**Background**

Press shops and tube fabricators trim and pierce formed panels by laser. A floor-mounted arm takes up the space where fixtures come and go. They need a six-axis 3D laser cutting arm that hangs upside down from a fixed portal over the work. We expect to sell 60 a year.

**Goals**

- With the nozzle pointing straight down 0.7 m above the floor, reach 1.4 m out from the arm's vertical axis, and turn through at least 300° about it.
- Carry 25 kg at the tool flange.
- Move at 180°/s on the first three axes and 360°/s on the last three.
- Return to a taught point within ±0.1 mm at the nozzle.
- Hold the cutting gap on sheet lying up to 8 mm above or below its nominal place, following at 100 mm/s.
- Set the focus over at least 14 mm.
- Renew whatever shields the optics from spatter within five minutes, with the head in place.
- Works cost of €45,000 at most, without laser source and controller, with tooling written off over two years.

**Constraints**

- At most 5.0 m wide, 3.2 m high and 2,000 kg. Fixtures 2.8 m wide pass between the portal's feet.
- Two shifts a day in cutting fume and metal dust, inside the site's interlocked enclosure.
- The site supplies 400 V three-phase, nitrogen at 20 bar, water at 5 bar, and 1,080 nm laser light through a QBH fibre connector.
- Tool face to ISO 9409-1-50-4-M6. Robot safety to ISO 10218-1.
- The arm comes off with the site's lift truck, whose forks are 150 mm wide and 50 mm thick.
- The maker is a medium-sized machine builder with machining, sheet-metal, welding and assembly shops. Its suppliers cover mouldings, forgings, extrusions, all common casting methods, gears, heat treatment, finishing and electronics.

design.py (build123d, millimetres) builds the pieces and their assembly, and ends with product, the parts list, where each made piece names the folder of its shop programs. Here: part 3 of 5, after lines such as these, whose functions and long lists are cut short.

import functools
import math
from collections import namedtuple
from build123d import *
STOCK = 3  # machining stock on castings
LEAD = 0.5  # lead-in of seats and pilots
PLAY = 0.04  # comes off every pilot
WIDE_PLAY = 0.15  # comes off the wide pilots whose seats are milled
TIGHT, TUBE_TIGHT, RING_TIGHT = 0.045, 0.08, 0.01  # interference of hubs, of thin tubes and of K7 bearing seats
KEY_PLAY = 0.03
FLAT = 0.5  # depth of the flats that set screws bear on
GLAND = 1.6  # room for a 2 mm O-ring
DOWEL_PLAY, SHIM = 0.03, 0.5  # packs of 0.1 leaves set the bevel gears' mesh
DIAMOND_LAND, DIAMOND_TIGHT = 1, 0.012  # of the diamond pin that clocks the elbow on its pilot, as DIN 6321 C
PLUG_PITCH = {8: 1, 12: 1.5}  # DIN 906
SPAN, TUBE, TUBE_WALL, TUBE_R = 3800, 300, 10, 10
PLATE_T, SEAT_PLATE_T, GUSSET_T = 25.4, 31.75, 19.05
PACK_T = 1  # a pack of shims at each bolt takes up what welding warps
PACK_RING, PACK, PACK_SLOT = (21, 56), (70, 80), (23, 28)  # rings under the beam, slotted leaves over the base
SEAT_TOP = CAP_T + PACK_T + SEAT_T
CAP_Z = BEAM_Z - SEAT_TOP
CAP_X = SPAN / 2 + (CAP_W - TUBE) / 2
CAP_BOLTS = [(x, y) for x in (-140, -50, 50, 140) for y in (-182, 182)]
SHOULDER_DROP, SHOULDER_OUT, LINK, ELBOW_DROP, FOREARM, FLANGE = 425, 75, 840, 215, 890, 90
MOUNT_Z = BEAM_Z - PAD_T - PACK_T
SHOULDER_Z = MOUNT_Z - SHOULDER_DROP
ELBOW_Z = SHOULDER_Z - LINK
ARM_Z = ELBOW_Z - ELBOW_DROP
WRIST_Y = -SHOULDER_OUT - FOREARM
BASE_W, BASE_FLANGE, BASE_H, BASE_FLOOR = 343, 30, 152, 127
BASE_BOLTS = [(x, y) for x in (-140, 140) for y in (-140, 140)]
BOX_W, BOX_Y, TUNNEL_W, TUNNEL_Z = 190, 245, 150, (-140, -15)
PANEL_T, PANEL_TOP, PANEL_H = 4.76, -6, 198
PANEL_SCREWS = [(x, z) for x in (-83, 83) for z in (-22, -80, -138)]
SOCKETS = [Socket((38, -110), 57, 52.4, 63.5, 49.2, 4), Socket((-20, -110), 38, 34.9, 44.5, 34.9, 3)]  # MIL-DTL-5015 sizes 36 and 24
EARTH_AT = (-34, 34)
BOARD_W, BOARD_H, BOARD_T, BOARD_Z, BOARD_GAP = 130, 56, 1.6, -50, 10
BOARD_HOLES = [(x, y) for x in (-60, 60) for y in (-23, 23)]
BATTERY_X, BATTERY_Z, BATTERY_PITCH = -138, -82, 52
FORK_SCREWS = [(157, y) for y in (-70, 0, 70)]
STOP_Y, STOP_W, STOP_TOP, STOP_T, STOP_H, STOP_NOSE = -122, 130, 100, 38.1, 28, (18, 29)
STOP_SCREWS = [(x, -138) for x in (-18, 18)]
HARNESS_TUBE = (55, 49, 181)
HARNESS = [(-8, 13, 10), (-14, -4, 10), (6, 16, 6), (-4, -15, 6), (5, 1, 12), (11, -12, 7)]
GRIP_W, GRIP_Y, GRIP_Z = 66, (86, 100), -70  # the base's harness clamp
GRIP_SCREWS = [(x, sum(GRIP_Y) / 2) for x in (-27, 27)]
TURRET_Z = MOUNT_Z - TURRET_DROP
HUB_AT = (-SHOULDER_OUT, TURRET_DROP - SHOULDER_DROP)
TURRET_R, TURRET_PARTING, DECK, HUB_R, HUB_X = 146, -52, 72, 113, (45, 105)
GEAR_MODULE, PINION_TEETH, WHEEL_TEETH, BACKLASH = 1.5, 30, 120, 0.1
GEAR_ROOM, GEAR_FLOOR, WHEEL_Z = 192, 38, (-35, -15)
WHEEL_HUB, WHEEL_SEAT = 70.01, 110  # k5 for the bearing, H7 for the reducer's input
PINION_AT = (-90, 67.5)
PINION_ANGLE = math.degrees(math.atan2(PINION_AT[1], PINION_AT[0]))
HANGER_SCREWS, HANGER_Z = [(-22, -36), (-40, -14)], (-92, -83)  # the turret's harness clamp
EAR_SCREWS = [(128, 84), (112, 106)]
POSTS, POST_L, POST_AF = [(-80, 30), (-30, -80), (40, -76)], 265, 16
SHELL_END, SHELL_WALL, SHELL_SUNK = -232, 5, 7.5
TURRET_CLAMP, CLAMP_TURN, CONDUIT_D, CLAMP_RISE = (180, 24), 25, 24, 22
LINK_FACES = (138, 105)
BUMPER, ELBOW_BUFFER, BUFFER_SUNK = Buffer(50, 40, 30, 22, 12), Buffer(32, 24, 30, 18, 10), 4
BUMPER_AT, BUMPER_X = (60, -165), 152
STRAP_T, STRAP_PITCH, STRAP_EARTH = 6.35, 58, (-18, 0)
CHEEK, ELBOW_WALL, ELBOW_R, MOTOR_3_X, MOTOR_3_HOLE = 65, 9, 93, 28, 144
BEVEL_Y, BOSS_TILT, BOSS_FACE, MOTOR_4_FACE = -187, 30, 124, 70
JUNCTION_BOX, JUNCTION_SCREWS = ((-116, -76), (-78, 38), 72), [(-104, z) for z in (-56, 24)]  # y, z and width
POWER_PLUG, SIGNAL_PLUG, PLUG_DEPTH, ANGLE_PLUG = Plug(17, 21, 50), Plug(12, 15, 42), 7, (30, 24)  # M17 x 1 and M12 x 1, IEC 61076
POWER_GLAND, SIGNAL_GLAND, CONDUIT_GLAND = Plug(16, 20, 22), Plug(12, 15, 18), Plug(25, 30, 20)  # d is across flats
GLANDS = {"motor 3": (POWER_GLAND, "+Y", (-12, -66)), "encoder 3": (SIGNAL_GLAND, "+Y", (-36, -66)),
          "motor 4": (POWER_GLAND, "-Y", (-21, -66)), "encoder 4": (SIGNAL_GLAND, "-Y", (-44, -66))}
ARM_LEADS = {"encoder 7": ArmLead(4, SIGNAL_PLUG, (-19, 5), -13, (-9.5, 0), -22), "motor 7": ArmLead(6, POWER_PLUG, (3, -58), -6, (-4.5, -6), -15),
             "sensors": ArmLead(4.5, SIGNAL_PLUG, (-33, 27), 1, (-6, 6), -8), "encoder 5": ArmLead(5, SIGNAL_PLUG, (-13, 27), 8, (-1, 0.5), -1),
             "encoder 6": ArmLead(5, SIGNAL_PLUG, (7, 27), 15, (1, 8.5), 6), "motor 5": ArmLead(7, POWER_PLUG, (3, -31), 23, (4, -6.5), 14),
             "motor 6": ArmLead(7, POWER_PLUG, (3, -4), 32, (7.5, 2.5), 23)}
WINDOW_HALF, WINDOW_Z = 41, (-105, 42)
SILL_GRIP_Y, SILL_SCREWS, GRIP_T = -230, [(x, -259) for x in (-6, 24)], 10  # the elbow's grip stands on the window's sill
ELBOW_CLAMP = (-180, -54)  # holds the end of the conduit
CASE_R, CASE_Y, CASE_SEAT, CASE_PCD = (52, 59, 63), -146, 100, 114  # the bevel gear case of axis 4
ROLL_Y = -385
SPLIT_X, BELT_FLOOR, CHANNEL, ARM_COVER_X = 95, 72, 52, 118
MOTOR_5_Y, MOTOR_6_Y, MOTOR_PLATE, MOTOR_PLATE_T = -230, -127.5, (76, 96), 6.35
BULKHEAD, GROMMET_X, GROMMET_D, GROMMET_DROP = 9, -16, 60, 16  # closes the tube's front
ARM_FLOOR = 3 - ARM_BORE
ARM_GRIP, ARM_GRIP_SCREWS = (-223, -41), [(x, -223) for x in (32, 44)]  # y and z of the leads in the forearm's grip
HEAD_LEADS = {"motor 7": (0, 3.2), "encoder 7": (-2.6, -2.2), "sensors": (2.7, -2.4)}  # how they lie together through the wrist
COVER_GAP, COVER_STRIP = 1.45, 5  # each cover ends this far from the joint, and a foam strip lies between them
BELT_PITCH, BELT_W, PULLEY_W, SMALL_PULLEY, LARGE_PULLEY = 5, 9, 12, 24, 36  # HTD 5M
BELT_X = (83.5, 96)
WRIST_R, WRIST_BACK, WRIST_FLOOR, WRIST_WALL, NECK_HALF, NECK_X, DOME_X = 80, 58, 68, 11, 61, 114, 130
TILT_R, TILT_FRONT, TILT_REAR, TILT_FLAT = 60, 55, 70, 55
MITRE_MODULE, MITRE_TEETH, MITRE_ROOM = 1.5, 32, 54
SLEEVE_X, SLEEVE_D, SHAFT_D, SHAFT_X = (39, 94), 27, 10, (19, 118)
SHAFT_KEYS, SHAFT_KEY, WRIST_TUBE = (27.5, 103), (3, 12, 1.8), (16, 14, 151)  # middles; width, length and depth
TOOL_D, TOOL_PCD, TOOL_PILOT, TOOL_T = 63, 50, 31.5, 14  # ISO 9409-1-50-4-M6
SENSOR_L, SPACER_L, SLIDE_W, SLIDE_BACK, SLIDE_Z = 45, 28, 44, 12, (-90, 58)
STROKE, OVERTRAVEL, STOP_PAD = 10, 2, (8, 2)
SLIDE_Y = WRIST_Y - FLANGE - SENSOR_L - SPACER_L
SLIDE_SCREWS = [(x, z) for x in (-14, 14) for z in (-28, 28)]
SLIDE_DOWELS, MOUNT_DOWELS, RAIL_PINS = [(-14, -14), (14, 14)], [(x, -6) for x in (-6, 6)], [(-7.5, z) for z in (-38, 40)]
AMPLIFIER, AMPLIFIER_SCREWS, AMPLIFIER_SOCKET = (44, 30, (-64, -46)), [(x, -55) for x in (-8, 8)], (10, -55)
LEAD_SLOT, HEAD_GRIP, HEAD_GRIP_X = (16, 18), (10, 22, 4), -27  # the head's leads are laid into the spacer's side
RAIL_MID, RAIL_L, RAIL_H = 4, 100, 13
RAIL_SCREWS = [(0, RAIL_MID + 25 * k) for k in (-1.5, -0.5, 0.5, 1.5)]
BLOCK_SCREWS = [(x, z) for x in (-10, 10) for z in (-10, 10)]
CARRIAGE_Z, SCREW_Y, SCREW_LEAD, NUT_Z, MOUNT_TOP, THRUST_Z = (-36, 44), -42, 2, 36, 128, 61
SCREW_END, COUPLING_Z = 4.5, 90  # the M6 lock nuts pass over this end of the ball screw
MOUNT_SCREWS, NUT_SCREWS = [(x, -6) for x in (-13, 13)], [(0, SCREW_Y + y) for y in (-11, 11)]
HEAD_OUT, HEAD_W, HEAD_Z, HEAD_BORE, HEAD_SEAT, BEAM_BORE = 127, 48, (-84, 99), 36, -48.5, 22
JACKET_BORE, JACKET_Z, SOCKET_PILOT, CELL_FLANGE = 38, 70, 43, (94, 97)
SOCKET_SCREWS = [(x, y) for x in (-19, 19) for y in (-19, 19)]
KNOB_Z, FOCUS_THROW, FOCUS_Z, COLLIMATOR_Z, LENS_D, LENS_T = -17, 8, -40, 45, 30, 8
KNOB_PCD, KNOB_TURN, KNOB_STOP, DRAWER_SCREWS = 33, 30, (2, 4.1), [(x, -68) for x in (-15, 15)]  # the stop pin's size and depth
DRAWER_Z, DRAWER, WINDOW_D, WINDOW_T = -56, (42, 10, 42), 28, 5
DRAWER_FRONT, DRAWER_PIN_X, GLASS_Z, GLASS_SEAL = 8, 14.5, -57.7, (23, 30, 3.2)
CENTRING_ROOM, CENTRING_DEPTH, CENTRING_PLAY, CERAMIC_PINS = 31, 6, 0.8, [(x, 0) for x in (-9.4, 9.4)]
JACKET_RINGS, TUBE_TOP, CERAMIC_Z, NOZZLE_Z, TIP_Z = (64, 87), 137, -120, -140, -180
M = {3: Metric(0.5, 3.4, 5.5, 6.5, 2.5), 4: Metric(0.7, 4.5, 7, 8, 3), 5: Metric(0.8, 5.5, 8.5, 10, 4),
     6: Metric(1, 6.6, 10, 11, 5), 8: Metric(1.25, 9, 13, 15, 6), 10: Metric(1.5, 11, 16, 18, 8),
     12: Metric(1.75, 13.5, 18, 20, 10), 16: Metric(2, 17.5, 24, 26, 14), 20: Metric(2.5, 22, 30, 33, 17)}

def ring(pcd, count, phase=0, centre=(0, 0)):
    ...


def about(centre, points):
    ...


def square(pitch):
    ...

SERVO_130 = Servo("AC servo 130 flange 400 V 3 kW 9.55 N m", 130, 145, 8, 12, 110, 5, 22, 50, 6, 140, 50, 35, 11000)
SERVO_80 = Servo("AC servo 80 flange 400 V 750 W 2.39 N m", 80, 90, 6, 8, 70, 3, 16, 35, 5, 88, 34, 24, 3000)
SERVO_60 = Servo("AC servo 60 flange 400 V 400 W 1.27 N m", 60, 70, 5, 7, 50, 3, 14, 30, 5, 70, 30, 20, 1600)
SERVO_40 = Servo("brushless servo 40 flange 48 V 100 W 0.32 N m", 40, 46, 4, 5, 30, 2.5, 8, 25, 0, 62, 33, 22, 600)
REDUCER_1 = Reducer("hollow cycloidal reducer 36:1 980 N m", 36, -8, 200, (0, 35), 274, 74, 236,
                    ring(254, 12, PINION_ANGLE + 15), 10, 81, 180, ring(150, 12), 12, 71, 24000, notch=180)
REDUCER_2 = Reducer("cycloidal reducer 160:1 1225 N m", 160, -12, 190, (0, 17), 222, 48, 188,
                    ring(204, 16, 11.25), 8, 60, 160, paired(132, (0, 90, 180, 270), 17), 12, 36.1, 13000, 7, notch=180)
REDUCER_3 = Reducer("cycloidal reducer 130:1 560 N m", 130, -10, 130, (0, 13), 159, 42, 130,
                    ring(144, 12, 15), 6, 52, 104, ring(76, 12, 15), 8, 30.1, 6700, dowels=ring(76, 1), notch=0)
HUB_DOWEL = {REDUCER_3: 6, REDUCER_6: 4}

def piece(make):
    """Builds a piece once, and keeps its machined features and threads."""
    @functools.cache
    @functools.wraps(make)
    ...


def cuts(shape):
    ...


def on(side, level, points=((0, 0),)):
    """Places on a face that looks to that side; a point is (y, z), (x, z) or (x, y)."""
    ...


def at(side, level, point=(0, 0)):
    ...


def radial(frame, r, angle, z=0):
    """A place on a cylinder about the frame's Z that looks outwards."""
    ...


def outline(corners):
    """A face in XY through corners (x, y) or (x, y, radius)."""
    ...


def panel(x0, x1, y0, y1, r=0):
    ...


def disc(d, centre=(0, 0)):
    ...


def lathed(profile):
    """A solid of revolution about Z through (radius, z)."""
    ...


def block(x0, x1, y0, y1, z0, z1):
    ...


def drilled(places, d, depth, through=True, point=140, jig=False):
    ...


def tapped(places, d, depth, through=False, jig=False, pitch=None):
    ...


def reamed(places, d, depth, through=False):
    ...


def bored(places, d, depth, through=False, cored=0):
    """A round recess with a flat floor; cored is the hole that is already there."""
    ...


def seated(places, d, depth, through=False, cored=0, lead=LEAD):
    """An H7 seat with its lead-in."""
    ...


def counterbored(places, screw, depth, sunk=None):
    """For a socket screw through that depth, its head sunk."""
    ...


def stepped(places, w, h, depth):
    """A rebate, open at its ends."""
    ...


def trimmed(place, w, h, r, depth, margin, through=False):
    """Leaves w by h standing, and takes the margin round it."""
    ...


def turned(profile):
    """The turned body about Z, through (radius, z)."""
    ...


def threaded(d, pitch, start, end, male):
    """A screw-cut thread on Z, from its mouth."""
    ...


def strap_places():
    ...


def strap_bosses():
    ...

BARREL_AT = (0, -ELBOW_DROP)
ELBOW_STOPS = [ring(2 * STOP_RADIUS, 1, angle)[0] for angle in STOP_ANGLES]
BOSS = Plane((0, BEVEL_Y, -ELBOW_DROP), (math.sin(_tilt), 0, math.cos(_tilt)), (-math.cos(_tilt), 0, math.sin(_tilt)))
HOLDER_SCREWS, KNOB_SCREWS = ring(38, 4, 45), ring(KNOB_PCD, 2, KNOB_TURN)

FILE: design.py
@piece
def make_socket_tube():
    z0, top, half, ledge = HEAD_Z[1], TUBE_TOP, HEAD_W / 2, TUBE_TOP - 8 - WINDOW_T - GLAND
    pilot, foot = (SOCKET_PILOT - PLAY) / 2, CELL_FLANGE[1]
    with BuildPart() as tube:
        turned([(12, foot), (pilot - LEAD, foot), (pilot, foot + LEAD), (pilot, z0), (33.5, z0), (33.5, z0 + 5), (21.5, z0 + 5),
                (21.5, top - LEAD), (21, top), (16, top), (16, top - 6), (16.1, top - 6), (16.1, top - 8),
                (WINDOW_D / 2 + 0.05, top - 8), (WINDOW_D / 2 + 0.05, ledge), (12, ledge)])
        threaded(32, 1, top, top - 6, False)
        trimmed(at("-Z", z0), 2 * half, 2 * half, 3, 5, 10, through=True)
        drilled(on("-Z", z0, SOCKET_SCREWS), M[3].clear, 5)
    return tube.part


@piece
def make_focus_knob():
    """Z points out of the head's front; its pin runs in the focus cell's groove."""
    with BuildPart() as knob:
        turned([(0, -5.5), (10.5, -5.5), (10.97, -5), (10.97, 0), (13, 0), (13, 3), (10, 3), (10, 4), (8, 4), (8, 13), (7, 14), (0, 14)])
        reamed(on("-Z", -5.5, [(FOCUS_THROW, 0)]), 2.98, 4.6)
        stepped(on("-Z", -5.5, [(KNOB_STOP[0] / 2 + 0.02 - 6.5, 0)]), 13, 24, 3)  # this flat meets the stop pin at both ends of the scale
        stepped(on("+Z", 14, [(0, -11), (0, 11)]), 18, 16, 7)  # leaves a blade for the fingers
        drilled(on("+Z", 14, [(5, 0)]), 1.5, 0.3, through=False)  # pointer
    return knob.part


@piece
def make_knob_plate():
    with BuildPart() as plate:
        turned([(13.15, 0), (20, 0), (20, 5), (19, 6), (8.2, 6), (8.2, 4.35), (13.15, 4.35)])
        drilled(on("+Z", 6, KNOB_SCREWS), M[3].clear, 6)
        ticks = [ring(21, 1, math.degrees(math.asin(rise / FOCUS_THROW)))[0] for rise in range(-FOCUS_THROW, FOCUS_THROW + 1, 2)]
        drilled(on("+Z", 6, ticks), 1.5, 0.3, through=False, point=118)  # one for every 2 mm of focus
    return plate.part


@piece
def make_glass_drawer():
    """The seal is pressed in under the glass and keeps it in; a pin in the slot lets the drawer go home one way up only."""
    (w, h, deep), half, (_, seal, sunk) = DRAWER, HEAD_W / 2, GLASS_SEAL
    tip, under, ledge = deep - half - 0.3, GLASS_Z - sunk, GLASS_Z + WINDOW_T
    with BuildPart() as drawer:
        add(block(-half, half, -half - DRAWER_FRONT, tip, DRAWER_Z - 16, DRAWER_Z + 6))
        trimmed(at("+Y", tip, (0, DRAWER_Z)), w - 0.2, h - 0.2, h / 2 - 0.2, deep - 0.3, 12)
        stepped(on("+Y", -half, [(s * (half - 1.5), DRAWER_Z - 5) for s in (-1, 1)]), 3, 22, DRAWER_FRONT / 2)  # finger holds
        drilled(on("+Y", -half, DRAWER_SCREWS), M[3].clear, DRAWER_FRONT, jig=True)
        drilled(on("+Y", tip, [(DRAWER_PIN_X, DRAWER_Z)]), 3.5, 4.2, through=False)
        seated(on("-Z", under), seal, sunk)
        bored(on("-Z", GLASS_Z), WINDOW_D + 0.2, WINDOW_T)
        bored(on("-Z", ledge), BEAM_BORE, DRAWER_Z + h / 2 - 0.1 - ledge, through=True)
    return drawer.part


@piece
def make_nozzle_holder():
    """Four set screws on its spigot centre the nozzle on the beam; its flange screws then lock it."""
    top, r, end = HEAD_Z[0], CENTRING_ROOM / 2 - CENTRING_PLAY, HEAD_Z[0] + CENTRING_DEPTH - 0.05
    with BuildPart() as holder:
        turned([(7.5, CERAMIC_Z), (11.4, CERAMIC_Z), (12, CERAMIC_Z + 0.6), (12, CERAMIC_Z + 7), (11.2, CERAMIC_Z + 7), (11.2, CERAMIC_Z + 9),
                (14, CERAMIC_Z + 9), (14, top - 4), (22.5, top - 4), (23, top - 3.5), (23, top), (r, top), (r, end - 0.3), (r - 0.3, end),
                (13.5, end), (13.5, end - 1.1), (8, end - 1.1), (8, top - 20), (6, top - 26), (6, CERAMIC_Z + 1.2), (7.5, CERAMIC_Z + 1.2)])
        threaded(24, 1, CERAMIC_Z, CERAMIC_Z + 7, True)
        drilled(on("+Z", top, HOLDER_SCREWS), 3 + 2 * CENTRING_PLAY, 4, jig=True)
        reamed(on("-Z", CERAMIC_Z, CERAMIC_PINS), 2, 3.5)
    return holder.part


@piece
def make_ring_nut():
    z = CERAMIC_Z
    with BuildPart() as nut:
        turned([(9.7, z - 7), (13, z - 7), (14.5, z - 5.5), (14.5, z + 6.5), (14, z + 7), (12, z + 7), (12, z - 2), (12.1, z - 2), (12.1, z - 4), (9.7, z - 4)])
        threaded(24, 1, z + 7, z - 2, False)
        stepped(on("-Z", z - 7, [(-14.5, 0), (14.5, 0)]), 2, 14, 7)  # 27 across flats
    return nut.part


@piece
def make_nozzle():
    """Its short throat passes the beam at every focus, from 8 inside the tip to 8 beyond it."""
    z = NOZZLE_Z
    with BuildPart() as nozzle:
        turned([(1, TIP_Z), (2, TIP_Z), (8.5, z - 6), (8.5, z), (5.2, z), (5.2, z + 2), (6, z + 2), (6, z + 7.4), (5.4, z + 8),
                (3.75, z + 8), (3.75, TIP_Z + 19), (2, TIP_Z + 18.36), (2, TIP_Z + 5), (1, TIP_Z + 4.64)])
        threaded(12, 1, z + 8, z + 2, True)
        stepped(on("-Z", z - 12, [(-8.5, 0), (8.5, 0)]), 2, 10, 11)  # 15 across flats
    return nozzle.part


# ---------------------------------------------------------------- gears
def tooth_flank(module, teeth, steps=4):
    """(radius, half angle) from the root to the tip of a 20 degree involute."""
    pitch, involute = module * teeth / 2, lambda a: math.tan(a) - a
    base, root = pitch * math.cos(math.radians(20)), pitch - 1.25 * module
    half = (math.pi * module / 2 - BACKLASH) / (2 * pitch) + involute(math.radians(20))
    radii = [root + 2.25 * module * k / steps for k in range(steps + 1)]
    return [(r, half - involute(math.acos(min(base / r, 1)))) for r in radii]


def tooth_gaps(teeth, z0, z1):
    """The gaps of a spur gear with one gap on +X."""
    flank = [(r, math.pi / teeth - a) for r, a in tooth_flank(GEAR_MODULE, teeth)]
    left, right = ([Vector(r * math.cos(a), s * r * math.sin(a), z0) for r, a in flank] for s in (1, -1))
    out = Vector(1, 0, 0)
    rim = [Edge.make_spline(left), *Wire.make_polygon([left[-1], left[-1] + out, right[-1] + out, right[-1]], close=False).edges(),
           Edge.make_spline(right), Edge.make_line(right[0], left[0])]
    gap = Solid.extrude(Face(Wire(rim)), (0, 0, z1 - z0))
    return [gap.rotate(Axis.Z, 360 * k / teeth) for k in range(teeth)]


def key(shaft, width, z0, z1, play=0.0):
    """A DIN 6885 key on +X of a shaft, or with play its keyway."""
    return block(0, shaft / 2 + 0.4 * width + 8 * play, -width / 2 - play / 2, width / 2 + play / 2, z0, z1)


PINION_Z = (SERVO_130.spigot + 1 - DECK, WHEEL_Z[0] - 1, WHEEL_Z[1] + 1)


@piece
def make_pinion():
    (z0, z1, z2), tip, bore = PINION_Z, GEAR_MODULE * (PINION_TEETH / 2 + 1), SERVO_130.shaft / 2
    with BuildPart() as pinion:
        turned([(bore, z0 + LEAD), (bore + LEAD, z0), (18, z0), (18, z1), (tip, z1), (tip, z2), (bore, z2)])
        add(tooth_gaps(PINION_TEETH, z1, z2), mode=Mode.SUBTRACT)
        add(key(SERVO_130.shaft, SERVO_130.key, z0, z2, KEY_PLAY), mode=Mode.SUBTRACT)
        tapped(on("+Y", 18, [(0, z0 + 10)]), 5, 18 - bore + 0.5, through=True)
    return pinion.part


WHEEL_SCREWS = ring(100, 6)  # their heads pass the bearing


@piece
def make_centre_gear():
    (z0, z1), tip, hub, seat = WHEEL_Z, GEAR_MODULE * (WHEEL_TEETH / 2 + 1), WHEEL_HUB / 2, WHEEL_SEAT / 2
    with BuildPart() as gear:
        turned([(29, -GEAR_FLOOR - 10), (hub - LEAD, -GEAR_FLOOR - 10), (hub, LEAD - GEAR_FLOOR - 10), (hub, -GEAR_FLOOR), (37, -GEAR_FLOOR),
                (37, z0), (tip, z0), (tip, z1), (seat + LEAD, z1), (seat, z1 - LEAD), (seat, z1 - 3), (29, z1 - 3)])
        add(tooth_gaps(WHEEL_TEETH, z0, z1), mode=Mode.SUBTRACT)
        counterbored(on("-Z", z0, WHEEL_SCREWS), 5, z1 - z0 - 3)
    return gear.part


# ---------------------------------------------------------------- bought parts
@functools.cache
def cap_screw(d, length):
    """ISO 4762."""
    tip, head = min(0.6, d * 0.12), M[d].head / 2
    with BuildPart() as screw:
        add(lathed([(0, -length), (d / 2 - tip, -length), (d / 2, tip - length), (d / 2, 0), (head, 0), (head, 0.9 * d), (head - 0.1 * d, d), (0, d)]))
        with BuildSketch(Plane.XY.offset(d)):
            RegularPolygon(M[d].key / 2, 6, major_radius=False)
        extrude(amount=-0.55 * d, mode=Mode.SUBTRACT)
    return screw.part


@functools.cache
def set_screw(d, length):
    """ISO 4026."""
    with BuildPart() as screw:
        add(lathed([(0, -length), (d * 0.38, -length), (d / 2, d * 0.12 - length), (d / 2, 0), (0, 0)]))
        with BuildSketch():
            RegularPolygon(d / 4, 6, major_radius=False)
        extrude(amount=-0.39 * length, mode=Mode.SUBTRACT)
    return screw.part


@functools.cache
def dowel(d, length):
    """ISO 2338."""
    c = d / 10
    return lathed([(0, 0), (d / 2 - c, 0), (d / 2, c), (d / 2, length - c), (d / 2 - c, length), (0, length)])


@functools.cache
def diamond_pin(d, length):
    """Its round half is pressed in. The other half is relieved along X, which points away from the pilot, so that it only clocks."""
    r, land = d / 2, DIAMOND_LAND / 2
    side = math.sqrt(r * r - land * land)
    flank = side * math.tan(math.radians(30))
    with BuildPart() as pin:
        add([dowel(d, length), dowel(d + DIAMOND_TIGHT, length / 2)])
        with BuildSketch(Plane.XY.offset(length / 2)):
            Polygon((land, r), (land, side), (land + flank, 0), (land, -side), (land, -r), (d, -r), (d, r), align=None)
            mirror(about=Plane.YZ)
        extrude(amount=length / 2, mode=Mode.SUBTRACT)
    return pin.part


@functools.cache
def bush(bore, d, length):
    return lathed([(bore / 2, 0), (d / 2, 0), (d / 2, length), (bore / 2, length)])


@functools.cache
def o_ring(bore, cord):
    return Solid.make_torus((bore + cord) / 2, cord / 2)


@functools.cache
def lip_seal(shaft, d, width):
    a, b = shaft / 2, d / 2
    return lathed([(a, 1), (a + 1.5, 0), (b, 0), (b, width), (b - 1.5, width), (b - 1.5, 1.5), (a + 2.5, 1.5), (a + 2, width - 2), (a, width - 3)])

@functools.cache
def inner_ring(bore, d, width):
    return bush(bore, bore + 0.32 * (d - bore), width)


@functools.cache
def outer_ring(bore, d, width):
    race, lip = (bore + 0.32 * (d - bore)) / 2 + 0.04, d / 2 - 0.16 * (d - bore)
    return lathed([(lip, 0), (d / 2, 0), (d / 2, width), (lip, width), (lip, width - 0.3), (race, width - 0.3), (race, 0.3), (lip, 0.3)])


@functools.cache
def deep_groove_rings(bore, d, width, ball):
    """A bearing's inner and outer ring. The row of balls is drawn with the outer, and runs in the inner's groove."""
    def row(across):
        return Pos(0, 0, width / 2) * Solid.make_torus((bore + d) / 4, across / 2)

    return inner_ring(bore, d, width) - row(ball + 0.2), outer_ring(bore, d, width) + row(ball)


def hexagon(across, z0, z1):
    return Solid.extrude(Plane.XY.offset(z0) * outline(ring(across / math.cos(math.pi / 6), 6)), (0, 0, z1 - z0))


@piece
def spacer_post(across, length, thread, stud, deep):
    with BuildPart() as post:
        add([hexagon(across, 0, length), lathed([(0, -stud), (thread / 2, -stud), (thread / 2, 0), (0, 0)])])
        threaded(thread, M[thread].pitch, -stud, 0, True)
        tapped(on("+Z", length), thread, deep)
    return post.part


@functools.cache
def thin_nut(d, across, height):
    """ISO 4035."""
    return hexagon(across, 0, height) - dowel(d, height + 6).moved(Pos(0, 0, -3))


@piece
def flush_plug(d):
    """DIN 906; its fine taper thread seals in a parallel one, and is drawn straight."""
    with BuildPart() as plug:
        add(set_screw(d, d))
        threaded(d, PLUG_PITCH[d], -d, 0, True)
    return plug.part


@functools.cache
def levelling_shim():
    """Slides in round its slackened bolt while the arm hangs; the slot opens towards -Y."""
    (w, length), (slot, back) = PACK, PACK_SLOT
    with BuildPart() as shim:
        with BuildSketch():
            with Locations((0, back - length / 2)):
                RectangleRounded(w, length, 8)
            SlotCenterPoint((0, -length / 2), (0, 0), slot, mode=Mode.SUBTRACT)
        extrude(amount=PACK_T)
    return shim.part


@functools.cache
def shim_ring(shaft, d, key_width):
    return bush(shaft + 0.1, d, SHIM) - key(shaft, key_width + 0.5, 0, SHIM, KEY_PLAY)


def circlip(groove, d, thickness):
    """DIN 471."""
    return bush(groove, d, thickness) - block(-d, 0, -2, 2, 0, thickness)


def buffer_sleeve(size):
    return Pos(0, 0, 2) * bush(size.core, size.d, size.height - 3)


def stop_pad():
    d, height = STOP_PAD
    return lathed([(0, 0), (d / 2, 0), (d / 2, height - LEAD), (d / 2 - LEAD, height), (0, height)])


def glass_seal():
    """As fitted, from the glass downwards; a spring spreads its two lips, and the gas presses them on."""
    bore, d, sunk = GLASS_SEAL
    a, b, floor = bore / 2, d / 2 + 0.04, -sunk - 0.1
    return lathed([(a, 0), (b, 0), (b, LEAD - sunk), (b - 1.5, floor), (a + LEAD, floor), (a, floor + LEAD), (a, floor + 1),
                   (a + 1.5, floor + 1), (a + 1.5, -1), (a, -1)])


@piece
def grommet():
    r = GROMMET_D / 2 + 0.8  # its rim is squeezed in the hole
    with BuildPart() as diaphragm:
        add(lathed([(0, -2), (r - 5, -2), (r - 4, 1 - BULKHEAD), (r, 1 - BULKHEAD), (r, 0), (r + 3, 0), (r + 3, 2), (0, 2)]))
        for name, (u, v) in HEAD_LEADS.items():
            drilled(on("+Z", 2, [(u, v - GROMMET_DROP)]), ARM_LEADS[name].d, 4)
    return diaphragm.part


def cover_strip():
    """Lies between the ends of the two belt covers."""
    wide, narrow, high, low = NECK_HALF - 1.5, CHANNEL - 0.5, NECK_X - 0.5, NECK_X - 4
    section = [(SPLIT_X, narrow), (low - 4, narrow), (low, narrow - 4), (low, 4 - narrow), (low - 4, -narrow), (SPLIT_X, -narrow),
               (SPLIT_X, -wide), (high - 6, -wide), (high, 7 - wide), (high, wide - 7), (high - 6, wide), (SPLIT_X, wide)]
    return Solid.extrude(Plane.XZ.offset(-COVER_STRIP / 2) * outline(section), (0, -COVER_STRIP, 0))


@piece
def grease_plug():
    with BuildPart() as plug:
        add(lathed([(0, -10), (5, -10), (5, 0), (13, 0), (13, 3), (12, 4), (0, 4)]))
        add(hexagon(5, -1, 4), mode=Mode.SUBTRACT)
        threaded(10, M[10].pitch, -10, 0, True)
    return plug.part


def servo_section(servo):
    flutes = [disc(M[servo.screw].head + 1.5, c) for c in ring(servo.pcd, 4, 45)]
    half = servo.width / 2
    return (panel(-half, half, -half, half) & disc(servo.pcd + 3)).cut(*flutes).faces().sort_by(SortBy.AREA)[-1]


def servo_plugs(servo):
    """Where the power and the encoder lead leave the motor."""
    out = servo.width / 2 + min(14, servo.width / 5)
    signal = (0, -out) if servo is SERVO_40 else (out - 0.1 * servo.width, 0)
    return Vector(out, 0, 12 - servo.stator), Vector(*signal, -servo.stator - servo.brake - servo.encoder / 2)


@piece
def servo_stator(servo):
    w, journal, room = servo.width, servo.shaft / 2 + 1.53, 0.3 * servo.width
    power, plug = servo_plugs(servo)[0], min(11, servo.width / 6)
    with BuildPart() as stator:
        extrude(servo_section(servo), servo.stator, dir=(0, 0, -1))
        extrude(panel(-w / 2, w / 2, -w / 2, w / 2) & disc(min(servo.pcd + 2.4 * servo.screw, 1.4 * w)), servo.flange, dir=(0, 0, -1))
        add(bush(2, servo.pilot - PLAY, servo.spigot))
        add(block(0, power.X, -plug, plug, power.Z - plug, power.Z + plug))
        add(lathed([(0, 6), (journal, 6), (journal, -servo.flange - 4), (room, -servo.flange - 4), (room, 8 - servo.stator),
                    (journal, 8 - servo.stator), (journal, -servo.stator), (0, -servo.stator)]), mode=Mode.SUBTRACT)
        drilled(on("+Z", 0, ring(servo.pcd, 4, 45)), M[servo.screw].clear, servo.flange)
    return stator.part


@piece
def servo_rotor(servo):
    r, journal, drum = servo.shaft / 2, servo.shaft / 2 + 1.5, 0.3 * servo.width - 0.5
    shoulder, front, back, brake = servo.spigot + 1, -servo.flange - 4.05, 8.05 - servo.stator, -servo.stator - 6
    with BuildPart() as rotor:
        add(lathed([(0, servo.reach), (r - LEAD, servo.reach), (r - 0.005, servo.reach - LEAD), (r - 0.005, shoulder), (journal, shoulder), (journal, front),
                    (drum, front), (drum, back), (journal, back), (journal, brake), (drum, brake), (drum, brake - 4), (r, brake - 4),
                    (r, -servo.stator - servo.brake - 6), (0, -servo.stator - servo.brake - 6)]))
        if servo.key:
            add(key(servo.shaft, servo.key, shoulder + 4, servo.reach - 2))
        else:
            add(block(-r, r, r - FLAT, r, servo.reach - 14, servo.reach), mode=Mode.SUBTRACT)
        if servo.width >= 100:
            tapped(on("+Z", servo.reach), 6, 16)
    return rotor.part


@piece
def servo_brake(servo):
    top, room, bore = -servo.stator, 0.3 * servo.width + 1, servo.shaft / 2 + 0.5
    with BuildPart() as brake:
        extrude(Plane.XY.offset(top) * servo_section(servo), servo.brake, dir=(0, 0, -1))
        add(lathed([(0, top), (room, top), (room, top - 10.3), (bore, top - 10.3), (bore, top - servo.brake), (0, top - servo.brake)]), mode=Mode.SUBTRACT)
    return brake.part


@piece
def servo_encoder(servo):
    top, r, signal = -servo.stator - servo.brake, 0.4 * servo.width, servo_plugs(servo)[1]
    with BuildPart() as encoder:
        if servo is SERVO_40:
            extrude(Plane.XY.offset(top) * servo_section(servo), servo.encoder, dir=(0, 0, -1))
            add(block(-7, 7, signal.Y, 0, signal.Z - 6, signal.Z + 6))
        else:
            add(lathed([(0, top), (r, top), (r, top - servo.encoder, 4), (0, top - servo.encoder)]))
            add(block(0, signal.X, -7, 7, signal.Z - 6, signal.Z + 6))
        add(lathed([(0, top), (servo.shaft / 2 + 0.5, top), (servo.shaft / 2 + 0.5, top - 7), (0, top - 7)]), mode=Mode.SUBTRACT)
    return encoder.part


def pilot_r(d):
    return (d - (WIDE_PLAY if d > 150 else PLAY)) / 2


def race(unit, gap):
    """The output bearing between a reducer's case and its hub, from the rear to the front."""
    r, middle = pilot_r(unit.hub_d) + gap, (unit.rear + unit.front) / 2
    rib = min(unit.front_d - unit.hub_d, 12) / 4
    inner = min(r, unit.rear_d / 2 - 2 + gap)
    return [(inner, middle - 3 - gap), (r + rib, middle - 3 - gap), (r + rib, middle + 3 + gap), (r, middle + 3 + gap)]


@piece
def reducer_case(unit):
    (f0, f1), rear, front, way = unit.flange, pilot_r(unit.rear_d), pilot_r(unit.front_d), race(unit, 0.05)
    middle = unit.rear / 2
    groove = [(rear, middle - 1.4), (rear - 1.55, middle - 1.4), (rear - 1.55, middle + 1.4), (rear, middle + 1.4)] if unit.grams > 5000 else []
    mouth = 4 if groove else unit.bore / 2
    back = [(way[0][0], unit.rear + unit.cover), (mouth, unit.rear + unit.cover), (mouth, unit.rear)] if unit.cover else [(way[0][0], unit.rear)]
    with BuildPart() as case:
        add(lathed([*back, (rear - LEAD, unit.rear), (rear, unit.rear + LEAD), *groove, (rear, f0), (unit.flange_d / 2, f0), (unit.flange_d / 2, f1),
                    (front, f1), (front, unit.front - LEAD), (front - LEAD, unit.front), (way[-1][0], unit.front), *way[::-1]]))
        drilled(on("+Z", f1, unit.holes), M[unit.screw].clear, f1 - f0)
        if unit.notch is not None:
            add(block(front - 1, front + 1, -0.75, 0.75, unit.front - 8, unit.front).rotate(Axis.Z, unit.notch), mode=Mode.SUBTRACT)
    return case.part


@piece
def reducer_hub(unit):
    way, bore, rear = race(unit, 0), unit.bore / 2, unit.rear + unit.cover + 0.5
    if unit is REDUCER_1:
        room = [(bore, 15.05), (55.05, 15.05), (55.05, rear)]
    elif unit.grams > 5000:
        room = [(bore, 0.45 * unit.hub), (12, 0.45 * unit.hub), (12, rear)]
    else:
        room = [(bore, 6.05), (bore + 5.05, 6.05), (bore + 5.05, -0.05), (bore, -0.05), (bore, rear)]
    with BuildPart() as hub:
        add(lathed([(way[0][0], rear), *way, (way[-1][0], unit.hub - LEAD), (way[-1][0] - LEAD, unit.hub), (bore, unit.hub), *room]))
        tapped(on("+Z", unit.hub, unit.taps), unit.tap, min(2 * unit.tap + 2, 20))
        if unit.dowels:
            reamed(on("+Z", unit.hub, unit.dowels), HUB_DOWEL[unit], 8)
    return hub.part


@piece
def input_sleeve():
    """Axis 1: carries the centre gear into the reducer."""
    with BuildPart() as sleeve:
        add(bush(58, 110 - PLAY, 15 - WHEEL_Z[1] + 3).moved(Pos(0, 0, WHEEL_Z[1] - 3)))
        tapped(on("-Z", WHEEL_Z[1] - 3, WHEEL_SCREWS), 5, 11)
    return sleeve.part


@piece
def input_gear(unit, servo, motor_face):
    """Axes 2 and 3: keyed to the motor's shaft and drawn against its shoulder by a screw; Z from the motor's face."""
    r, bore, z0, neck = (unit.bore - 0.1) / 2, servo.shaft / 2, servo.spigot + 1, motor_face - 0.45 * unit.hub - 1
    with BuildPart() as gear:
        add(lathed([(bore, z0), (r, z0), (r, neck - 1), (r - 1, neck), (9, neck), (9, motor_face - 12), (11.5, motor_face - 12), (11.5, motor_face + 4),
                    (0, motor_face + 4), (0, servo.reach + 1), (bore, servo.reach + 1)]))
        add(key(servo.shaft, servo.key, z0, servo.reach, KEY_PLAY), mode=Mode.SUBTRACT)
        counterbored(on("+Z", motor_face + 4), 6, motor_face + 3 - servo.reach)
    return gear.part


@piece
def wave_generator(unit, hollow, ends, journal, shoulder, keyed, groove=None):
    """From its free end to the end of the wheel's journal, which begins at the shoulder."""
    r, seat, (free, tip) = (unit.bore - 0.1) / 2, journal / 2, ends
    way = math.copysign(1, tip - free)
    collar = [(r, 0), (r + 5, 0), (r + 5, 6), (r, 6)][::int(way)]
    clip = [(seat, groove[0]), (seat - 1.25, groove[0]), (seat - 1.25, groove[1]), (seat, groove[1])] if groove else []
    with BuildPart() as shaft:
        add(lathed([(hollow / 2, free), (r, free), *collar, (r, shoulder), (seat, shoulder), *clip,
                    (seat, tip - way * LEAD), (seat - LEAD, tip), (hollow / 2, tip)]))
        add(key(journal, 4, *keyed) - block(-1, seat - 1, -3, 3, -100, 200))
    return shaft.part


@piece
def bevel_gear(module, teeth, mate, width, bore, hub, length, key_width, screw):
    """Bevel gear with its apex at the origin, along +Z, one tooth on +X; its spiral teeth are drawn straight."""
    cone = math.atan2(teeth, mate)
    pitch, virtual = module * teeth / 2, teeth / math.cos(cone)
    heel, out = Vector(pitch, 0, module * mate / 2), Vector(math.cos(cone), 0, -math.sin(cone))
    toe = 1 - width / heel.length
    flank = [(r * math.cos(a) - module * virtual / 2, r * math.sin(a) - 0.03) for r, a in tooth_flank(module, virtual, 3)]
    flank[0] = (flank[0][0] - 0.3, flank[0][1])
    corners = [heel + out * u + Vector(0, s * v, 0) for s, side in ((1, flank), (-1, flank[::-1])) for u, v in side]
    tooth = Solid.make_loft([Wire.make_polygon([c * f for c in corners]) for f in (toe + 0.002, 0.998)], ruled=True)
    root, back = heel - out * 1.25 * module, heel - out * 3 * module
    with BuildPart() as gear:
        add(lathed([(bore / 2, root.Z * toe), (root.X * toe, root.Z * toe), (root.X, root.Z), (back.X, back.Z), (hub / 2, back.Z),
                    (hub / 2, length), (bore / 2 + 0.3, length), (bore / 2, length - 0.3)]))
        add([tooth.rotate(Axis.Z, 360 * k / teeth) for k in range(teeth)])
        if key_width:
            add(key(bore, key_width, 0, length, KEY_PLAY), mode=Mode.SUBTRACT)
        if screw:
            tapped(on("+Y", hub / 2, [(0, (back.Z + length) / 2)]), screw, (hub - bore) / 2 + 0.5, through=True)
    return gear.part


def pulley_r(teeth):
    return teeth * BELT_PITCH / math.pi / 2 - 0.57


@piece
def pulley(teeth, bore, hub, key_width):
    """Flanged HTD pulley from z = 0, its hub beyond the teeth."""
    r = pulley_r(teeth)
    with BuildPart() as wheel:
        with BuildSketch(Plane.XY.offset(1)):
            Circle(r)
            with PolarLocations(r - 0.55, teeth):
                Circle(1.6, mode=Mode.SUBTRACT)
        extrude(amount=PULLEY_W - 2)
        add([bush(bore, 2 * r + 5, 1).moved(Pos(0, 0, z)) for z in (0, PULLEY_W - 1)])
        if hub:
            add(bush(bore, hub, 10).moved(Pos(0, 0, PULLEY_W)))
        add(lathed([(0, 0), (bore / 2, 0), (bore / 2, PULLEY_W), (0, PULLEY_W)]), mode=Mode.SUBTRACT)
        if key_width:
            add(key(bore, key_width, 0, PULLEY_W + 10, KEY_PLAY), mode=Mode.SUBTRACT)
        if hub:
            tapped(on("+Y", hub / 2, [(0, PULLEY_W + 4)]), 4, (hub - bore) / 2 + 0.5, through=True)
    return wheel.part


@piece
def toothed_belt(teeth, other, centres):
    """Round a pulley at the origin and another on +X."""
    def loop(grow):
        a, b = pulley_r(teeth) + grow, pulley_r(other) + grow
        s = (a - b) / centres
        c = math.sqrt(1 - s * s)
        p, q = Vector(a * s, a * c), Vector(centres + b * s, b * c)
        flip = lambda v: Vector(v.X, -v.Y)
        return Face(Wire([Edge.make_three_point_arc(p, (-a, 0), flip(p)), Edge.make_line(flip(p), flip(q)),
                          Edge.make_three_point_arc(flip(q), (centres + b, 0), q), Edge.make_line(q, p)])), p, q
    inner, p, q = loop(0)
    spots = [p + (q - p).normalized() * d for d in range(20, int((q - p).length) - 15, BELT_PITCH)]
    cogs = [disc(3, (v.X, s * (v.Y - 0.2))) for v in spots for s in (1, -1)]
    with BuildPart() as belt:
        extrude(loop(1.7)[0] - inner.cut(*cogs), BELT_W, dir=(0, 0, 1))
    return belt.part


@piece
def panel_socket(size):
    half, r = size.flange / 2, size.shell / 2
    with BuildPart() as socket:
        extrude(panel(-half, half, -half, half, 4), 3.5, dir=(0, 0, 1))
        add(lathed([(0, -20), (size.back / 2, -20), (size.back / 2, 0), (r, 0), (r, 24), (r - 2.5, 24), (r - 2.5, 8), (0, 8)]))
        add(block(-1.5, 1.5, r - 4, r - 2, 8, 24))
        drilled(on("+Z", 3.5, square(size.pitch)), M[size.screw].clear, 3.5)
    return socket.part


@piece
def release_socket():
    with BuildPart() as socket:
        add(lathed([(0, -12), (6, -12), (6, 0), (7.5, 0), (7.5, 80, 3), (0, 80)]))
        add(hexagon(17, 0, 6))
        threaded(12, M[12].pitch, -12, 0, True)
    return socket.part


def earth_lug():
    with BuildPart() as lug:
        add([bush(6.4, 12, 1), block(-12, -5, -2.5, 2.5, 0, 1), Pos(-10, 0, 0) * lathed([(0, 0), (2.8, 0), (2.8, 12), (0, 12)])])
    return lug.part


@piece
def battery_case():
    with BuildPart() as case:
        extrude(panel(-33, 33, -36, 36, 6), 8, dir=(0, 0, 1))
        add(lathed([(0, -56), (23.5, -56), (23.5, 0), (0, 0)]))
        counterbored(on("+Z", 8, square(BATTERY_PITCH)), 4, 8, 4)
    return case.part


@piece
def conduit_clamp():
    """Polyamide clip on one screw; it snaps shut round the conduit, which runs along Y beside the screw, and a rib takes its corrugation."""
    with BuildPart() as clamp:
        extrude(Plane.XZ * disc(CONDUIT_D + 8, (CLAMP_RISE, CLAMP_RISE)), 13, both=True)
        add(block(-10, CLAMP_RISE + 4, -13, 13, 0, 14))
        r = CONDUIT_D / 2
        bore = [(0, -13), (r, -13), (r, -0.6), (r - 0.6, -0.4), (r - 0.6, 0.4), (r, 0.6), (r, 13), (0, 13)]
        add(at("+Y", 0, (CLAMP_RISE, CLAMP_RISE)) * lathed(bore), mode=Mode.SUBTRACT)
        counterbored(on("+Z", 14), 6, 14, 8)
    return clamp.part


@piece
def base_grip():
    """Two halves with rubber inserts, drawn as one."""
    (y0, y1), top = GRIP_Y, GRIP_Z + 26
    with BuildPart() as grip:
        add(block(-33, 33, y0, y1, -BASE_FLOOR, top))
        for x, y, d in HARNESS:
            drilled(on("+Y", y1, [(x, GRIP_Z - y)]), d, y1 - y0)
        counterbored(on("+Z", top, GRIP_SCREWS), 5, top + BASE_FLOOR, top + BASE_FLOOR - 20)
    return grip.part


@piece
def turret_grip():
    """Keeps the twisting leads off the harness tube's end; two halves with rubber inserts, drawn as one."""
    low, high = HANGER_Z
    with BuildPart() as grip:
        extrude(Plane.XY.offset(low) * outline([(-14, -14), (-13, -39, 5), (-24, -47, 5), (-51, -14, 5), (-42, -5, 5)]), -DECK - low, dir=(0, 0, 1))
        add(lathed([(0, high), (HARNESS_TUBE[0] / 2 + 3, high), (HARNESS_TUBE[0] / 2 + 3, -DECK), (0, -DECK)]), mode=Mode.SUBTRACT)
        add(lathed([(0, low), (28, low), (28, high), (0, high)]))
        for x, y, d in HARNESS:
            drilled(on("+Z", high, [(x, y)]), d, high - low)
        counterbored(on("-Z", low, HANGER_SCREWS), 5, -DECK - low, -DECK - low - 8)
    return grip.part


@piece
def elbow_grip():
    """Two halves with rubber inserts, drawn as one."""
    sill = WINDOW_Z[0]
    plan = [(-12, -264, 2), (30, -264, 2), (30, -251), (39, -251, 2), (39, SILL_GRIP_Y + 8, 2), (-19, SILL_GRIP_Y + 8, 2), (-19, -240), (-12, -247)]
    with BuildPart() as grip:
        extrude(Plane.XY.offset(sill) * outline(plan), GRIP_T, dir=(0, 0, 1))
        for run in ARM_LEADS.values():
            drilled(on("+Z", sill + GRIP_T, [(run.sill, SILL_GRIP_Y)]), run.d, GRIP_T)
        counterbored(on("+Z", sill + GRIP_T, SILL_SCREWS), 4, GRIP_T, GRIP_T / 2)
    return grip.part


@piece
def forearm_grip():
    """Two halves with rubber inserts, drawn as one."""
    y, z = ARM_GRIP
    section = [(-27, z + 6, 2), (-27, z - 4), (-8, ARM_FLOOR), (50, ARM_FLOOR), (50, z + 6, 2)]
    with BuildPart() as grip:
        extrude(Plane.XZ.offset(-y) * outline(section), GRIP_T / 2, both=True)
        for run in ARM_LEADS.values():
            drilled(on("+Y", y + GRIP_T / 2, [(run.floor, z)]), run.d, GRIP_T)
        tapped(on("-Z", ARM_FLOOR, ARM_GRIP_SCREWS), 4, 12)
    return grip.part


@piece
def head_grip():
    """A slit rubber insert, squeezed into the head spacer; the slide's back shuts it in."""
    (w, h, r), deep = HEAD_GRIP, LEAD_SLOT[1]
    with BuildPart() as grip:
        with BuildSketch(Plane.XY.offset(SPACER_L)):
            with Locations((HEAD_GRIP_X, 0)):
                RectangleRounded(w, h + 2, r)
        extrude(amount=-deep)
        for name, (u, v) in HEAD_LEADS.items():
            drilled(on("+X", HEAD_GRIP_X + w / 2, [(v, SPACER_L - deep / 2 + u)]), ARM_LEADS[name].d, w)
    return grip.part


def box_face(side, point):
    return at(side, JUNCTION_BOX[0][side == "+Y"], point)


BOX_GLANDS = {**GLANDS, "trunk": (CONDUIT_GLAND, "-Y", (ELBOW_WALL - CHEEK + CLAMP_RISE, ELBOW_CLAMP[1] + CLAMP_RISE))}


@piece
def junction_box():
    """The trunk ends in it, on seven keyed sockets that face the elbow's window and four fixed leads."""
    (y0, y1), (z0, z1), wide = JUNCTION_BOX
    wall = ELBOW_WALL - CHEEK
    with BuildPart() as box:
        extrude(Plane.XZ.offset(-y0) * panel(wall, wall + wide, z0, z1, 5), y1 - y0, dir=(0, 1, 0))
        for size, side, point in BOX_GLANDS.values():
            dome = lathed([(0, 0), (size.d / 2 - 1, 0), (size.d / 2 - 1, size.length, 1.5), (0, size.length)])
            add([box_face(side, point) * part for part in (hexagon(size.d, 0, 5), dome)])
        for run in ARM_LEADS.values():
            tapped([box_face("-Y", run.socket)], run.plug.thread, PLUG_DEPTH + 2, pitch=1)
        tapped(on("-X", wall, JUNCTION_SCREWS), 4, 9)
    return box.part


@piece
def round_plug(size, angled=False):
    """Its coupling ring screws into the socket; an angled one lets its lead out towards +Y."""
    r, ring_l, (corner, reach) = size.d / 2, 0.3 * size.length, ANGLE_PLUG
    tail = [(r - 1, corner + r, 3), (0, corner + r)] if angled else [(r - 1, 0.7 * size.length), (0.6 * r, size.length), (0, size.length)]
    with BuildPart() as plug:
        add(lathed([(0, -PLUG_DEPTH), (size.thread / 2, -PLUG_DEPTH), (size.thread / 2, 0), (r, 0), (r, ring_l), (r - 1, ring_l), *tail]))
        if angled:
            add(at("+Y", 0, (0, corner)) * lathed([(0, 0), (r - 2, 0), (0.6 * r, reach), (0, reach)]))
        threaded(size.thread, 1, -PLUG_DEPTH, 0, True)
    return plug.part


@piece
def gap_amplifier():
    wide, deep, (z0, z1) = AMPLIFIER
    with BuildPart() as box:
        extrude(Plane.XZ * panel(-wide / 2, wide / 2, z0, z1, 3), deep, dir=(0, 1, 0))
        counterbored(on("+Y", deep, AMPLIFIER_SCREWS), 3, deep, deep - 6)
        tapped(on("-X", -wide / 2, [AMPLIFIER_SOCKET]), SIGNAL_PLUG.thread, PLUG_DEPTH + 2, through=True, pitch=1)
    return box.part


@piece
def collision_sensor():
    with BuildPart() as sensor:
        add(lathed([(9, -5), (TOOL_PILOT / 2 - PLAY / 2, -5), (TOOL_PILOT / 2 - PLAY / 2, 0), (37, 0), (38, 1), (38, 24), (35, 25), (35, 29), (38, 30),
                    (38, SENSOR_L), (15 - PLAY / 2, SENSOR_L), (15 - PLAY / 2, SENSOR_L + 3), (9, SENSOR_L + 3)]))
        counterbored(on("+Z", SENSOR_L, ring(TOOL_PCD, 4)), 6, SENSOR_L, SENSOR_L - 10)
        tapped(on("+Z", SENSOR_L, SLIDE_SCREWS), 5, 12)
        reamed(on("+Z", SENSOR_L, SLIDE_DOWELS), 4 + DOWEL_PLAY, 6.5)
        with BuildSketch(), PolarLocations(TOOL_PCD / 2, 1, 45):  # a radial slot, so that the flange's dowel only clocks it
            SlotCenterToCenter(1, 6 + DOWEL_PLAY)
        extrude(amount=7, mode=Mode.SUBTRACT)
        head, cap = bush(5.5, 7, 2).moved(Pos(0, 0, -2)) + hexagon(2.5, -2, 0), bush(10, 12, 2).moved(Pos(0, 0, -2)) + hexagon(4, -3, 0)
        add([radial(Plane.XY, 38, 15 + 30 * k, 8) * head for k in range(12)], mode=Mode.SUBTRACT)  # the sunk screws of its shell
        add(radial(Plane.XY, 38, 0, 37.5) * cap, mode=Mode.SUBTRACT)  # the screw that sets its release force
    return sensor.part


def rail_section(play):
    w, waist = 6 + play, 4.8 + play
    half = [(w, 0), (w, -4), (waist, -5), (waist, -6), (w, -7), (w, -8 - play)]
    return outline(half + [(-x, y) for x, y in half[::-1]])


@piece
def guide_rail():
    with BuildPart() as rail:  # MGN12
        extrude(Plane.XY.offset(RAIL_MID) * rail_section(0), RAIL_L / 2, both=True)
        counterbored(on("-Y", -8, RAIL_SCREWS), 3, 8, 4.5)
    return rail.part


@piece
def guide_block():
    with BuildPart() as slider:  # MGN12H
        extrude(panel(-13.5, 13.5, -RAIL_H, -3) - rail_section(0.03), 22.7, both=True)
        tapped(on("-Y", -RAIL_H, BLOCK_SCREWS), 3, 3.5)
    return slider.part


@piece
def ball_screw():
    r, neck, top = SCREW_END / 2, THRUST_Z + 19, COUPLING_Z + 12
    with BuildPart() as screw:
        add(lathed([(0, -6), (4, -6), (4, THRUST_Z), (3, THRUST_Z), (3, neck - LEAD), (3 - LEAD, neck), (r, neck), (r, top - 0.3), (r - 0.3, top), (0, top)]))
        add(block(r - FLAT, r, -r, r, COUPLING_Z, top), mode=Mode.SUBTRACT)
        threaded(6, 1, neck, THRUST_Z + 10, True)
    return screw.part


@piece
def ball_nut():
    with BuildPart() as nut:
        add(lathed([(4.03, -18), (8 - PLAY / 2, -18), (8 - PLAY / 2, 0), (14, 0), (14, 4), (4.03, 4)]))
        drilled(on("+Z", 4, about((0, -SCREW_Y), NUT_SCREWS)), M[3].clear, 4)
    return nut.part


@piece
def coupling():
    with BuildPart() as discs:
        add(lathed([(SCREW_END / 2, 0), (9.5, 0), (9.5, 8), (8, 8), (8, 16), (9.5, 16), (9.5, 24), (4, 24), (4, 12), (SCREW_END / 2, 12)]))
        tapped(on("+X", 9.5, [(0, 4)]), 3, 10 - SCREW_END / 2, through=True)
        tapped(on("+X", 9.5, [(0, 20)]), 3, 6, through=True)
    return discs.part


@functools.cache
def lens():
    r = LENS_D / 2
    with BuildPart() as glass:
        with BuildSketch(Plane.XZ):
            with BuildLine():
                Polyline((11, 0), (r, 0), (r, LENS_T), (11, LENS_T))
                RadiusArc((11, LENS_T), (0, LENS_T + 0.9), -68)
                Line((0, LENS_T + 0.9), (0, -0.9))
                RadiusArc((0, -0.9), (11, 0), -68)
            make_face()
        revolve(axis=Axis.Z)
    return glass.part


@functools.cache
def cover_glass():
    return lathed([(0, 0), (WINDOW_D / 2, 0), (WINDOW_D / 2, WINDOW_T), (0, WINDOW_T)])


@piece
def fiber_socket():
    with BuildPart() as socket:  # QBH, with its dust cap
        add(lathed([(10, -8), (15.4, -8), (16, -7.4), (16, 0), (23, 0), (24.5, 2), (24.5, 12), (23.5, 13), (23.5, 15), (24.5, 16), (24.5, 33), (20, 39),
                    (8, 43), (0, 43), (0, 36), (10, 36)]))
        threaded(32, 1, -8, 0, True)
    return socket.part


@piece
def ceramic():
    with BuildPart() as insulator:
        add(lathed([(6, NOZZLE_Z), (8.5, NOZZLE_Z), (9.5, CERAMIC_Z - 9), (9.5, CERAMIC_Z - 4), (11.2, CERAMIC_Z - 4), (11.2, CERAMIC_Z), (5, CERAMIC_Z),
                    (5, NOZZLE_Z + 9), (6, NOZZLE_Z + 9)]))
        threaded(12, 1, NOZZLE_Z, NOZZLE_Z + 9, False)
        bored(on("+Z", CERAMIC_Z, CERAMIC_PINS), 2 + DOWEL_PLAY, 3)
    return insulator.part


@piece
def hose_fitting():
    with BuildPart() as fitting:
        add([lathed([(0, -4), (2.5, -4), (2.5, 0), (0, 0)]), hexagon(10, 0, 5), lathed([(0, 5), (5, 5), (5, 16), (4, 16), (4, 17), (5.5, 17), (5.5, 19), (0, 19)])])
        add(lathed([(0, -4), (1.4, -4), (1.4, 7), (3, 7), (3, 19), (0, 19)]), mode=Mode.SUBTRACT)
        threaded(5, M[5].pitch, -4, 0, True)
    return fitting.part


@piece
def gas_fitting():
    with BuildPart() as fitting:
        add([lathed([(0, -10), (5, -10), (5, 0), (0, 0)]), hexagon(15, 0, 6), lathed([(0, 6), (7.5, 6), (7.5, 21, 1), (0, 21)])])
        add(lathed([(0, -10), (3, -10), (3, 7), (5, 7), (5, 21), (0, 21)]), mode=Mode.SUBTRACT)
        threaded(10, M[10].pitch, -10, 0, True)
    return fitting.part


# ---------------------------------------------------------------- places
def spot(side, level, point=(0, 0)):
    return at(side, level, point).location


def spots(frame, side, level, points):
    return [frame * place.location for place in on(side, level, points)]


def turn(angle):
    return Rot(0, 0, angle)


FLIP = Rot(180, 0, 0)
SIDES = (-1, 1)
AT_BASE, AT_TURRET = Pos(0, 0, MOUNT_Z), Pos(0, 0, TURRET_Z)
AT_LINK, AT_ELBOW = Pos(0, -SHOULDER_OUT, SHOULDER_Z), Pos(0, -SHOULDER_OUT, ELBOW_Z)
AT_FOREARM, AT_WRIST = Pos(0, ROLL_Y, ARM_Z), Pos(0, WRIST_Y, ARM_Z)
AT_SLIDE, AT_HEAD = Pos(0, SLIDE_Y, ARM_Z), Pos(0, SLIDE_Y - HEAD_OUT, ARM_Z)
AT_PANEL = AT_BASE * Plane((0, BOX_Y, 0), (-1, 0, 0), (0, 1, 0)).location
AT_BOARD = AT_BASE * spot("-Y", BOX_Y - BOARD_GAP, (0, BOARD_Z))
AT_BATTERY = AT_BASE * spot("-X", BATTERY_X, (0, BATTERY_Z))
AT_EARTH = AT_BASE * Pos(*EARTH_AT, -BASE_FLOOR)
AT_BOSS = AT_ELBOW * BOSS.location
AT_CASE = AT_ELBOW * spot("+Y", CASE_Y, BARREL_AT)
AT_CAN = AT_ELBOW * spot("-X", -CHEEK - 0.5)
AT_BUMPER = AT_LINK * spot("-X", BUMPER_X, BUMPER_AT)
AT_BUFFERS = spots(AT_ELBOW, "+X", CHEEK + STOCK, ELBOW_STOPS)
AT_TILT, AT_TOOL = AT_WRIST * spot("-Y", 0), AT_WRIST * spot("-Y", -FLANGE)
AT_SCREW = AT_SLIDE * Pos(0, SCREW_Y)
AT_COUPLING = AT_SCREW * Pos(0, 0, COUPLING_Z)
AT_AMPLIFIER_PLUG = AT_SLIDE * spot("-X", -AMPLIFIER[0] / 2, AMPLIFIER_SOCKET) * turn(180)
AT_KNOB = AT_HEAD * spot("-Y", -HEAD_W / 2, (0, KNOB_Z))
AT_STRAPS = [AT_LINK * place for place in strap_places()]
AT_CLAMPS = [AT_TURRET * Pos(*TURRET_CLAMP, STRAP_T) * turn(CLAMP_TURN), *[place * Pos(0, 0, STRAP_T) for place in AT_STRAPS],
             AT_ELBOW * spot("+X", ELBOW_WALL - CHEEK, ELBOW_CLAMP) * turn(90)]
AT_BOND = AT_STRAPS[0] * Pos(*STRAP_EARTH, STRAP_T) * turn(90)
ON_TUBE = Pos(TUBE / 2, GUSSET_T / 2) * Rot(90, 0, 0)
CAPS = [Pos(s * CAP_X, 0, CAP_Z) for s in SIDES]

UNIT_1, UNIT_2 = AT_TURRET, AT_LINK * spot("-X", LINK_FACES[0])
UNIT_3, UNIT_4 = AT_ELBOW * spot("-X", LINK_FACES[1]), AT_FOREARM * spot("+Y", 0)
UNIT_5, UNIT_6 = AT_WRIST * spot("-X", WRIST_FLOOR), AT_WRIST * spot("-Y", -TILT_FRONT)
MOTOR_1 = AT_TURRET * spot("+Z", -DECK, PINION_AT)
MOTOR_2 = AT_TURRET * spot("+X", HUB_X[0], HUB_AT) * turn(90)
MOTOR_3 = AT_ELBOW * spot("+X", MOTOR_3_X) * turn(-90)
MOTOR_4 = AT_BOSS * Pos(0, 0, MOTOR_4_FACE) * FLIP * turn(180)
MOTOR_5, MOTOR_6 = (AT_FOREARM * spot("+X", BELT_FLOOR, (y, 0)) for y in (MOTOR_5_Y, MOTOR_6_Y))
MOTOR_7 = AT_SCREW * Pos(0, 0, MOUNT_TOP) * turn(90) * FLIP

BEVEL_MODULE, BEVEL_TEETH = 2, (30, 45)
PINION_TURN = turn(PINION_ANGLE + 180 + 180 / PINION_TEETH)
AT_WHEEL = AT_TURRET * turn(PINION_ANGLE)
AT_CROWN = AT_ELBOW * Plane(BOSS.origin, BOSS.z_dir, (0, -1, 0)).location * turn(180 / BEVEL_TEETH[1])
AT_CROSS = AT_WRIST * spot("+X", 0) * turn(180)
AT_MITRE = AT_WRIST * spot("-Y", 0) * turn(180 / MITRE_TEETH)
AT_PULLEY_5 = MOTOR_5 * Pos(0, 0, BELT_X[0] - BELT_FLOOR)
AT_PULLEY_6 = MOTOR_6 * Pos(0, 0, BELT_X[1] + PULLEY_W - BELT_FLOOR) * FLIP
AT_CROSS_PULLEY = AT_CROSS * Pos(0, 0, BELT_X[1])

BEVEL_PINION = (BEVEL_MODULE, *BEVEL_TEETH, 13, SERVO_80.shaft, 32, MOTOR_4_FACE - SERVO_80.spigot - 1 - SHIM, SERVO_80.key, 5)
BEVEL_CROWN = (BEVEL_MODULE, *BEVEL_TEETH[::-1], 13, 45.02, 58, 50, 4, 0)
MITRE_IN = (MITRE_MODULE, MITRE_TEETH, MITRE_TEETH, 9, SHAFT_D, 22, SLEEVE_X[0] - 3, SHAFT_KEY[0], 4)

MITRE_OUT = (MITRE_MODULE, MITRE_TEETH, MITRE_TEETH, 9, 22 - TIGHT, 36, 38, 4, 0)
MOTOR_PULLEY, CROSS_PULLEY = (SMALL_PULLEY, SERVO_60.shaft, 26, SERVO_60.key), (SMALL_PULLEY, SHAFT_D, 22, SHAFT_KEY[0])
CROWN_BACK = BEVEL_Y - SHOULDER_OUT - ROLL_Y - BEVEL_CROWN[6]  # from the forearm's rear face
# Leaves are moved from one side of the crown wheel to the other to set the backlash, so that it stays tight between shoulder and clip.
# The pack behind the pinion sets the tooth contact.
CROWN_FRONT = CROWN_BACK + 25.65
CROWN_CLIP = (CROWN_FRONT + SHIM, CROWN_FRONT + SHIM + 1.75)
MITRE_BACK = MITRE_OUT[6] - TILT_FRONT


def motor_screws(motor, servo):
    return spots(motor, "-Z", -servo.flange, ring(servo.pcd, 4, 45))


def case_screws(frame, unit):
    return spots(frame, "+Z", unit.flange[1], unit.holes)


def grub(frame, hub, length, which=0, flat=0):
    """The set screw in a hub's tapped hole, its tip on the shaft or on its flat."""
    hole = [c for c in cuts(hub) if c.kind == "tap"][which]
    return frame * hole.at[0].offset(length + 0.5 - hole.depth - (flat or 0.005)).location


# Socket screws, class 12.9: size, length, places. All screws, studs and nuts are set with medium thread locker, and the faces of the
# reducers, motor 4, the bearing sleeve and the belt covers get liquid flange sealant
SCREWS = {
    "Beam bolt": (20, 30, [p for cap in CAPS for p in spots(cap, "+Z", SEAT_TOP - 20.5, CAP_BOLTS)]),
    "Base bolt": (16, 55, spots(AT_BASE, "-Z", -BASE_FLANGE - 3, BASE_BOLTS)),
    "Fork screw": (10, 20, [p for a in (0, 180) for p in spots(AT_BASE * turn(a), "-Z", -BASE_FLANGE, FORK_SCREWS)]),
    "Stop block screw": (10, 45, spots(AT_BASE, "-Y", STOP_Y - STOP_T + 11, STOP_SCREWS)),
    "Panel screw": (5, 12, spots(AT_PANEL, "+Z", PANEL_T, PANEL_SCREWS)),
    **{f"{name} socket screw": (s.screw, 8, spots(AT_PANEL, "+Z", PANEL_T + 3.5, about(s.at, square(s.pitch)))) for name, s in zip(("Power", "Signal"), SOCKETS)},
    "Earth screw": (6, 10, [AT_EARTH * Pos(0, 0, 1)]),
    "Link earth screw": (6, 8, [AT_BOND * Pos(0, 0, 1)]),
    "Base grip screw": (5, 30, spots(AT_BASE, "+Z", 20 - BASE_FLOOR, GRIP_SCREWS)),
    "Turret grip screw": (5, 16, spots(AT_TURRET, "-Z", -DECK - 8, HANGER_SCREWS)),
    "Board screw": (3, 6, spots(AT_BOARD, "+Z", BOARD_T, BOARD_HOLES)),
    "Battery screw": (4, 10, spots(AT_BATTERY, "+Z", 4, square(BATTERY_PITCH))),
    "Centre gear screw": (5, 20, spots(AT_WHEEL, "-Z", WHEEL_Z[0] + 5.5, WHEEL_SCREWS)),
    "Case screw 1": (10, 50, case_screws(UNIT_1, REDUCER_1)),
    "Hub screw 1": (12, 35, spots(AT_BASE, "+Z", -BASE_FLOOR, REDUCER_1.taps)),
    "Motor screw 1": (8, 25, motor_screws(MOTOR_1, SERVO_130)),
    "Bracket screw": (6, 16, spots(AT_TURRET, "+Z", STRAP_T, EAR_SCREWS)),
    "Turret clamp screw": (6, 12, [AT_CLAMPS[0] * Pos(0, 0, 6)]),
    "Case screw 2": (8, 30, case_screws(UNIT_2, REDUCER_2)),
    "Hub screw 2": (12, 35, spots(AT_TURRET, "-X", HUB_X[0] + 13, about(HUB_AT, REDUCER_2.taps))),
    "Draw screw 2": (6, 55, spots(MOTOR_2, "+Z", LINK_FACES[0] - HUB_X[0] - 2.5, [(0, 0)])),
    "Motor screw 2": (8, 25, motor_screws(MOTOR_2, SERVO_130)),
    "Shoulder cover screw": (6, 16, spots(AT_TURRET, "-X", SHELL_END + SHELL_SUNK - 1.6, about(HUB_AT, POSTS))),
    "Bumper screw": (12, 40, [AT_BUMPER * Pos(0, 0, BUMPER.height - BUMPER.screw - 1)]),
    "Strap screw": (6, 16, [AT_LINK * boss.offset(STRAP_T).location for boss in strap_bosses()]),
    "Link clamp screw": (6, 12, [place * Pos(0, 0, 6) for place in AT_CLAMPS[1:3]]),
    "Elbow clamp screw": (6, 12, [AT_CLAMPS[3] * Pos(0, 0, 6)]),
    "Case screw 3": (6, 25, case_screws(UNIT_3, REDUCER_3)),
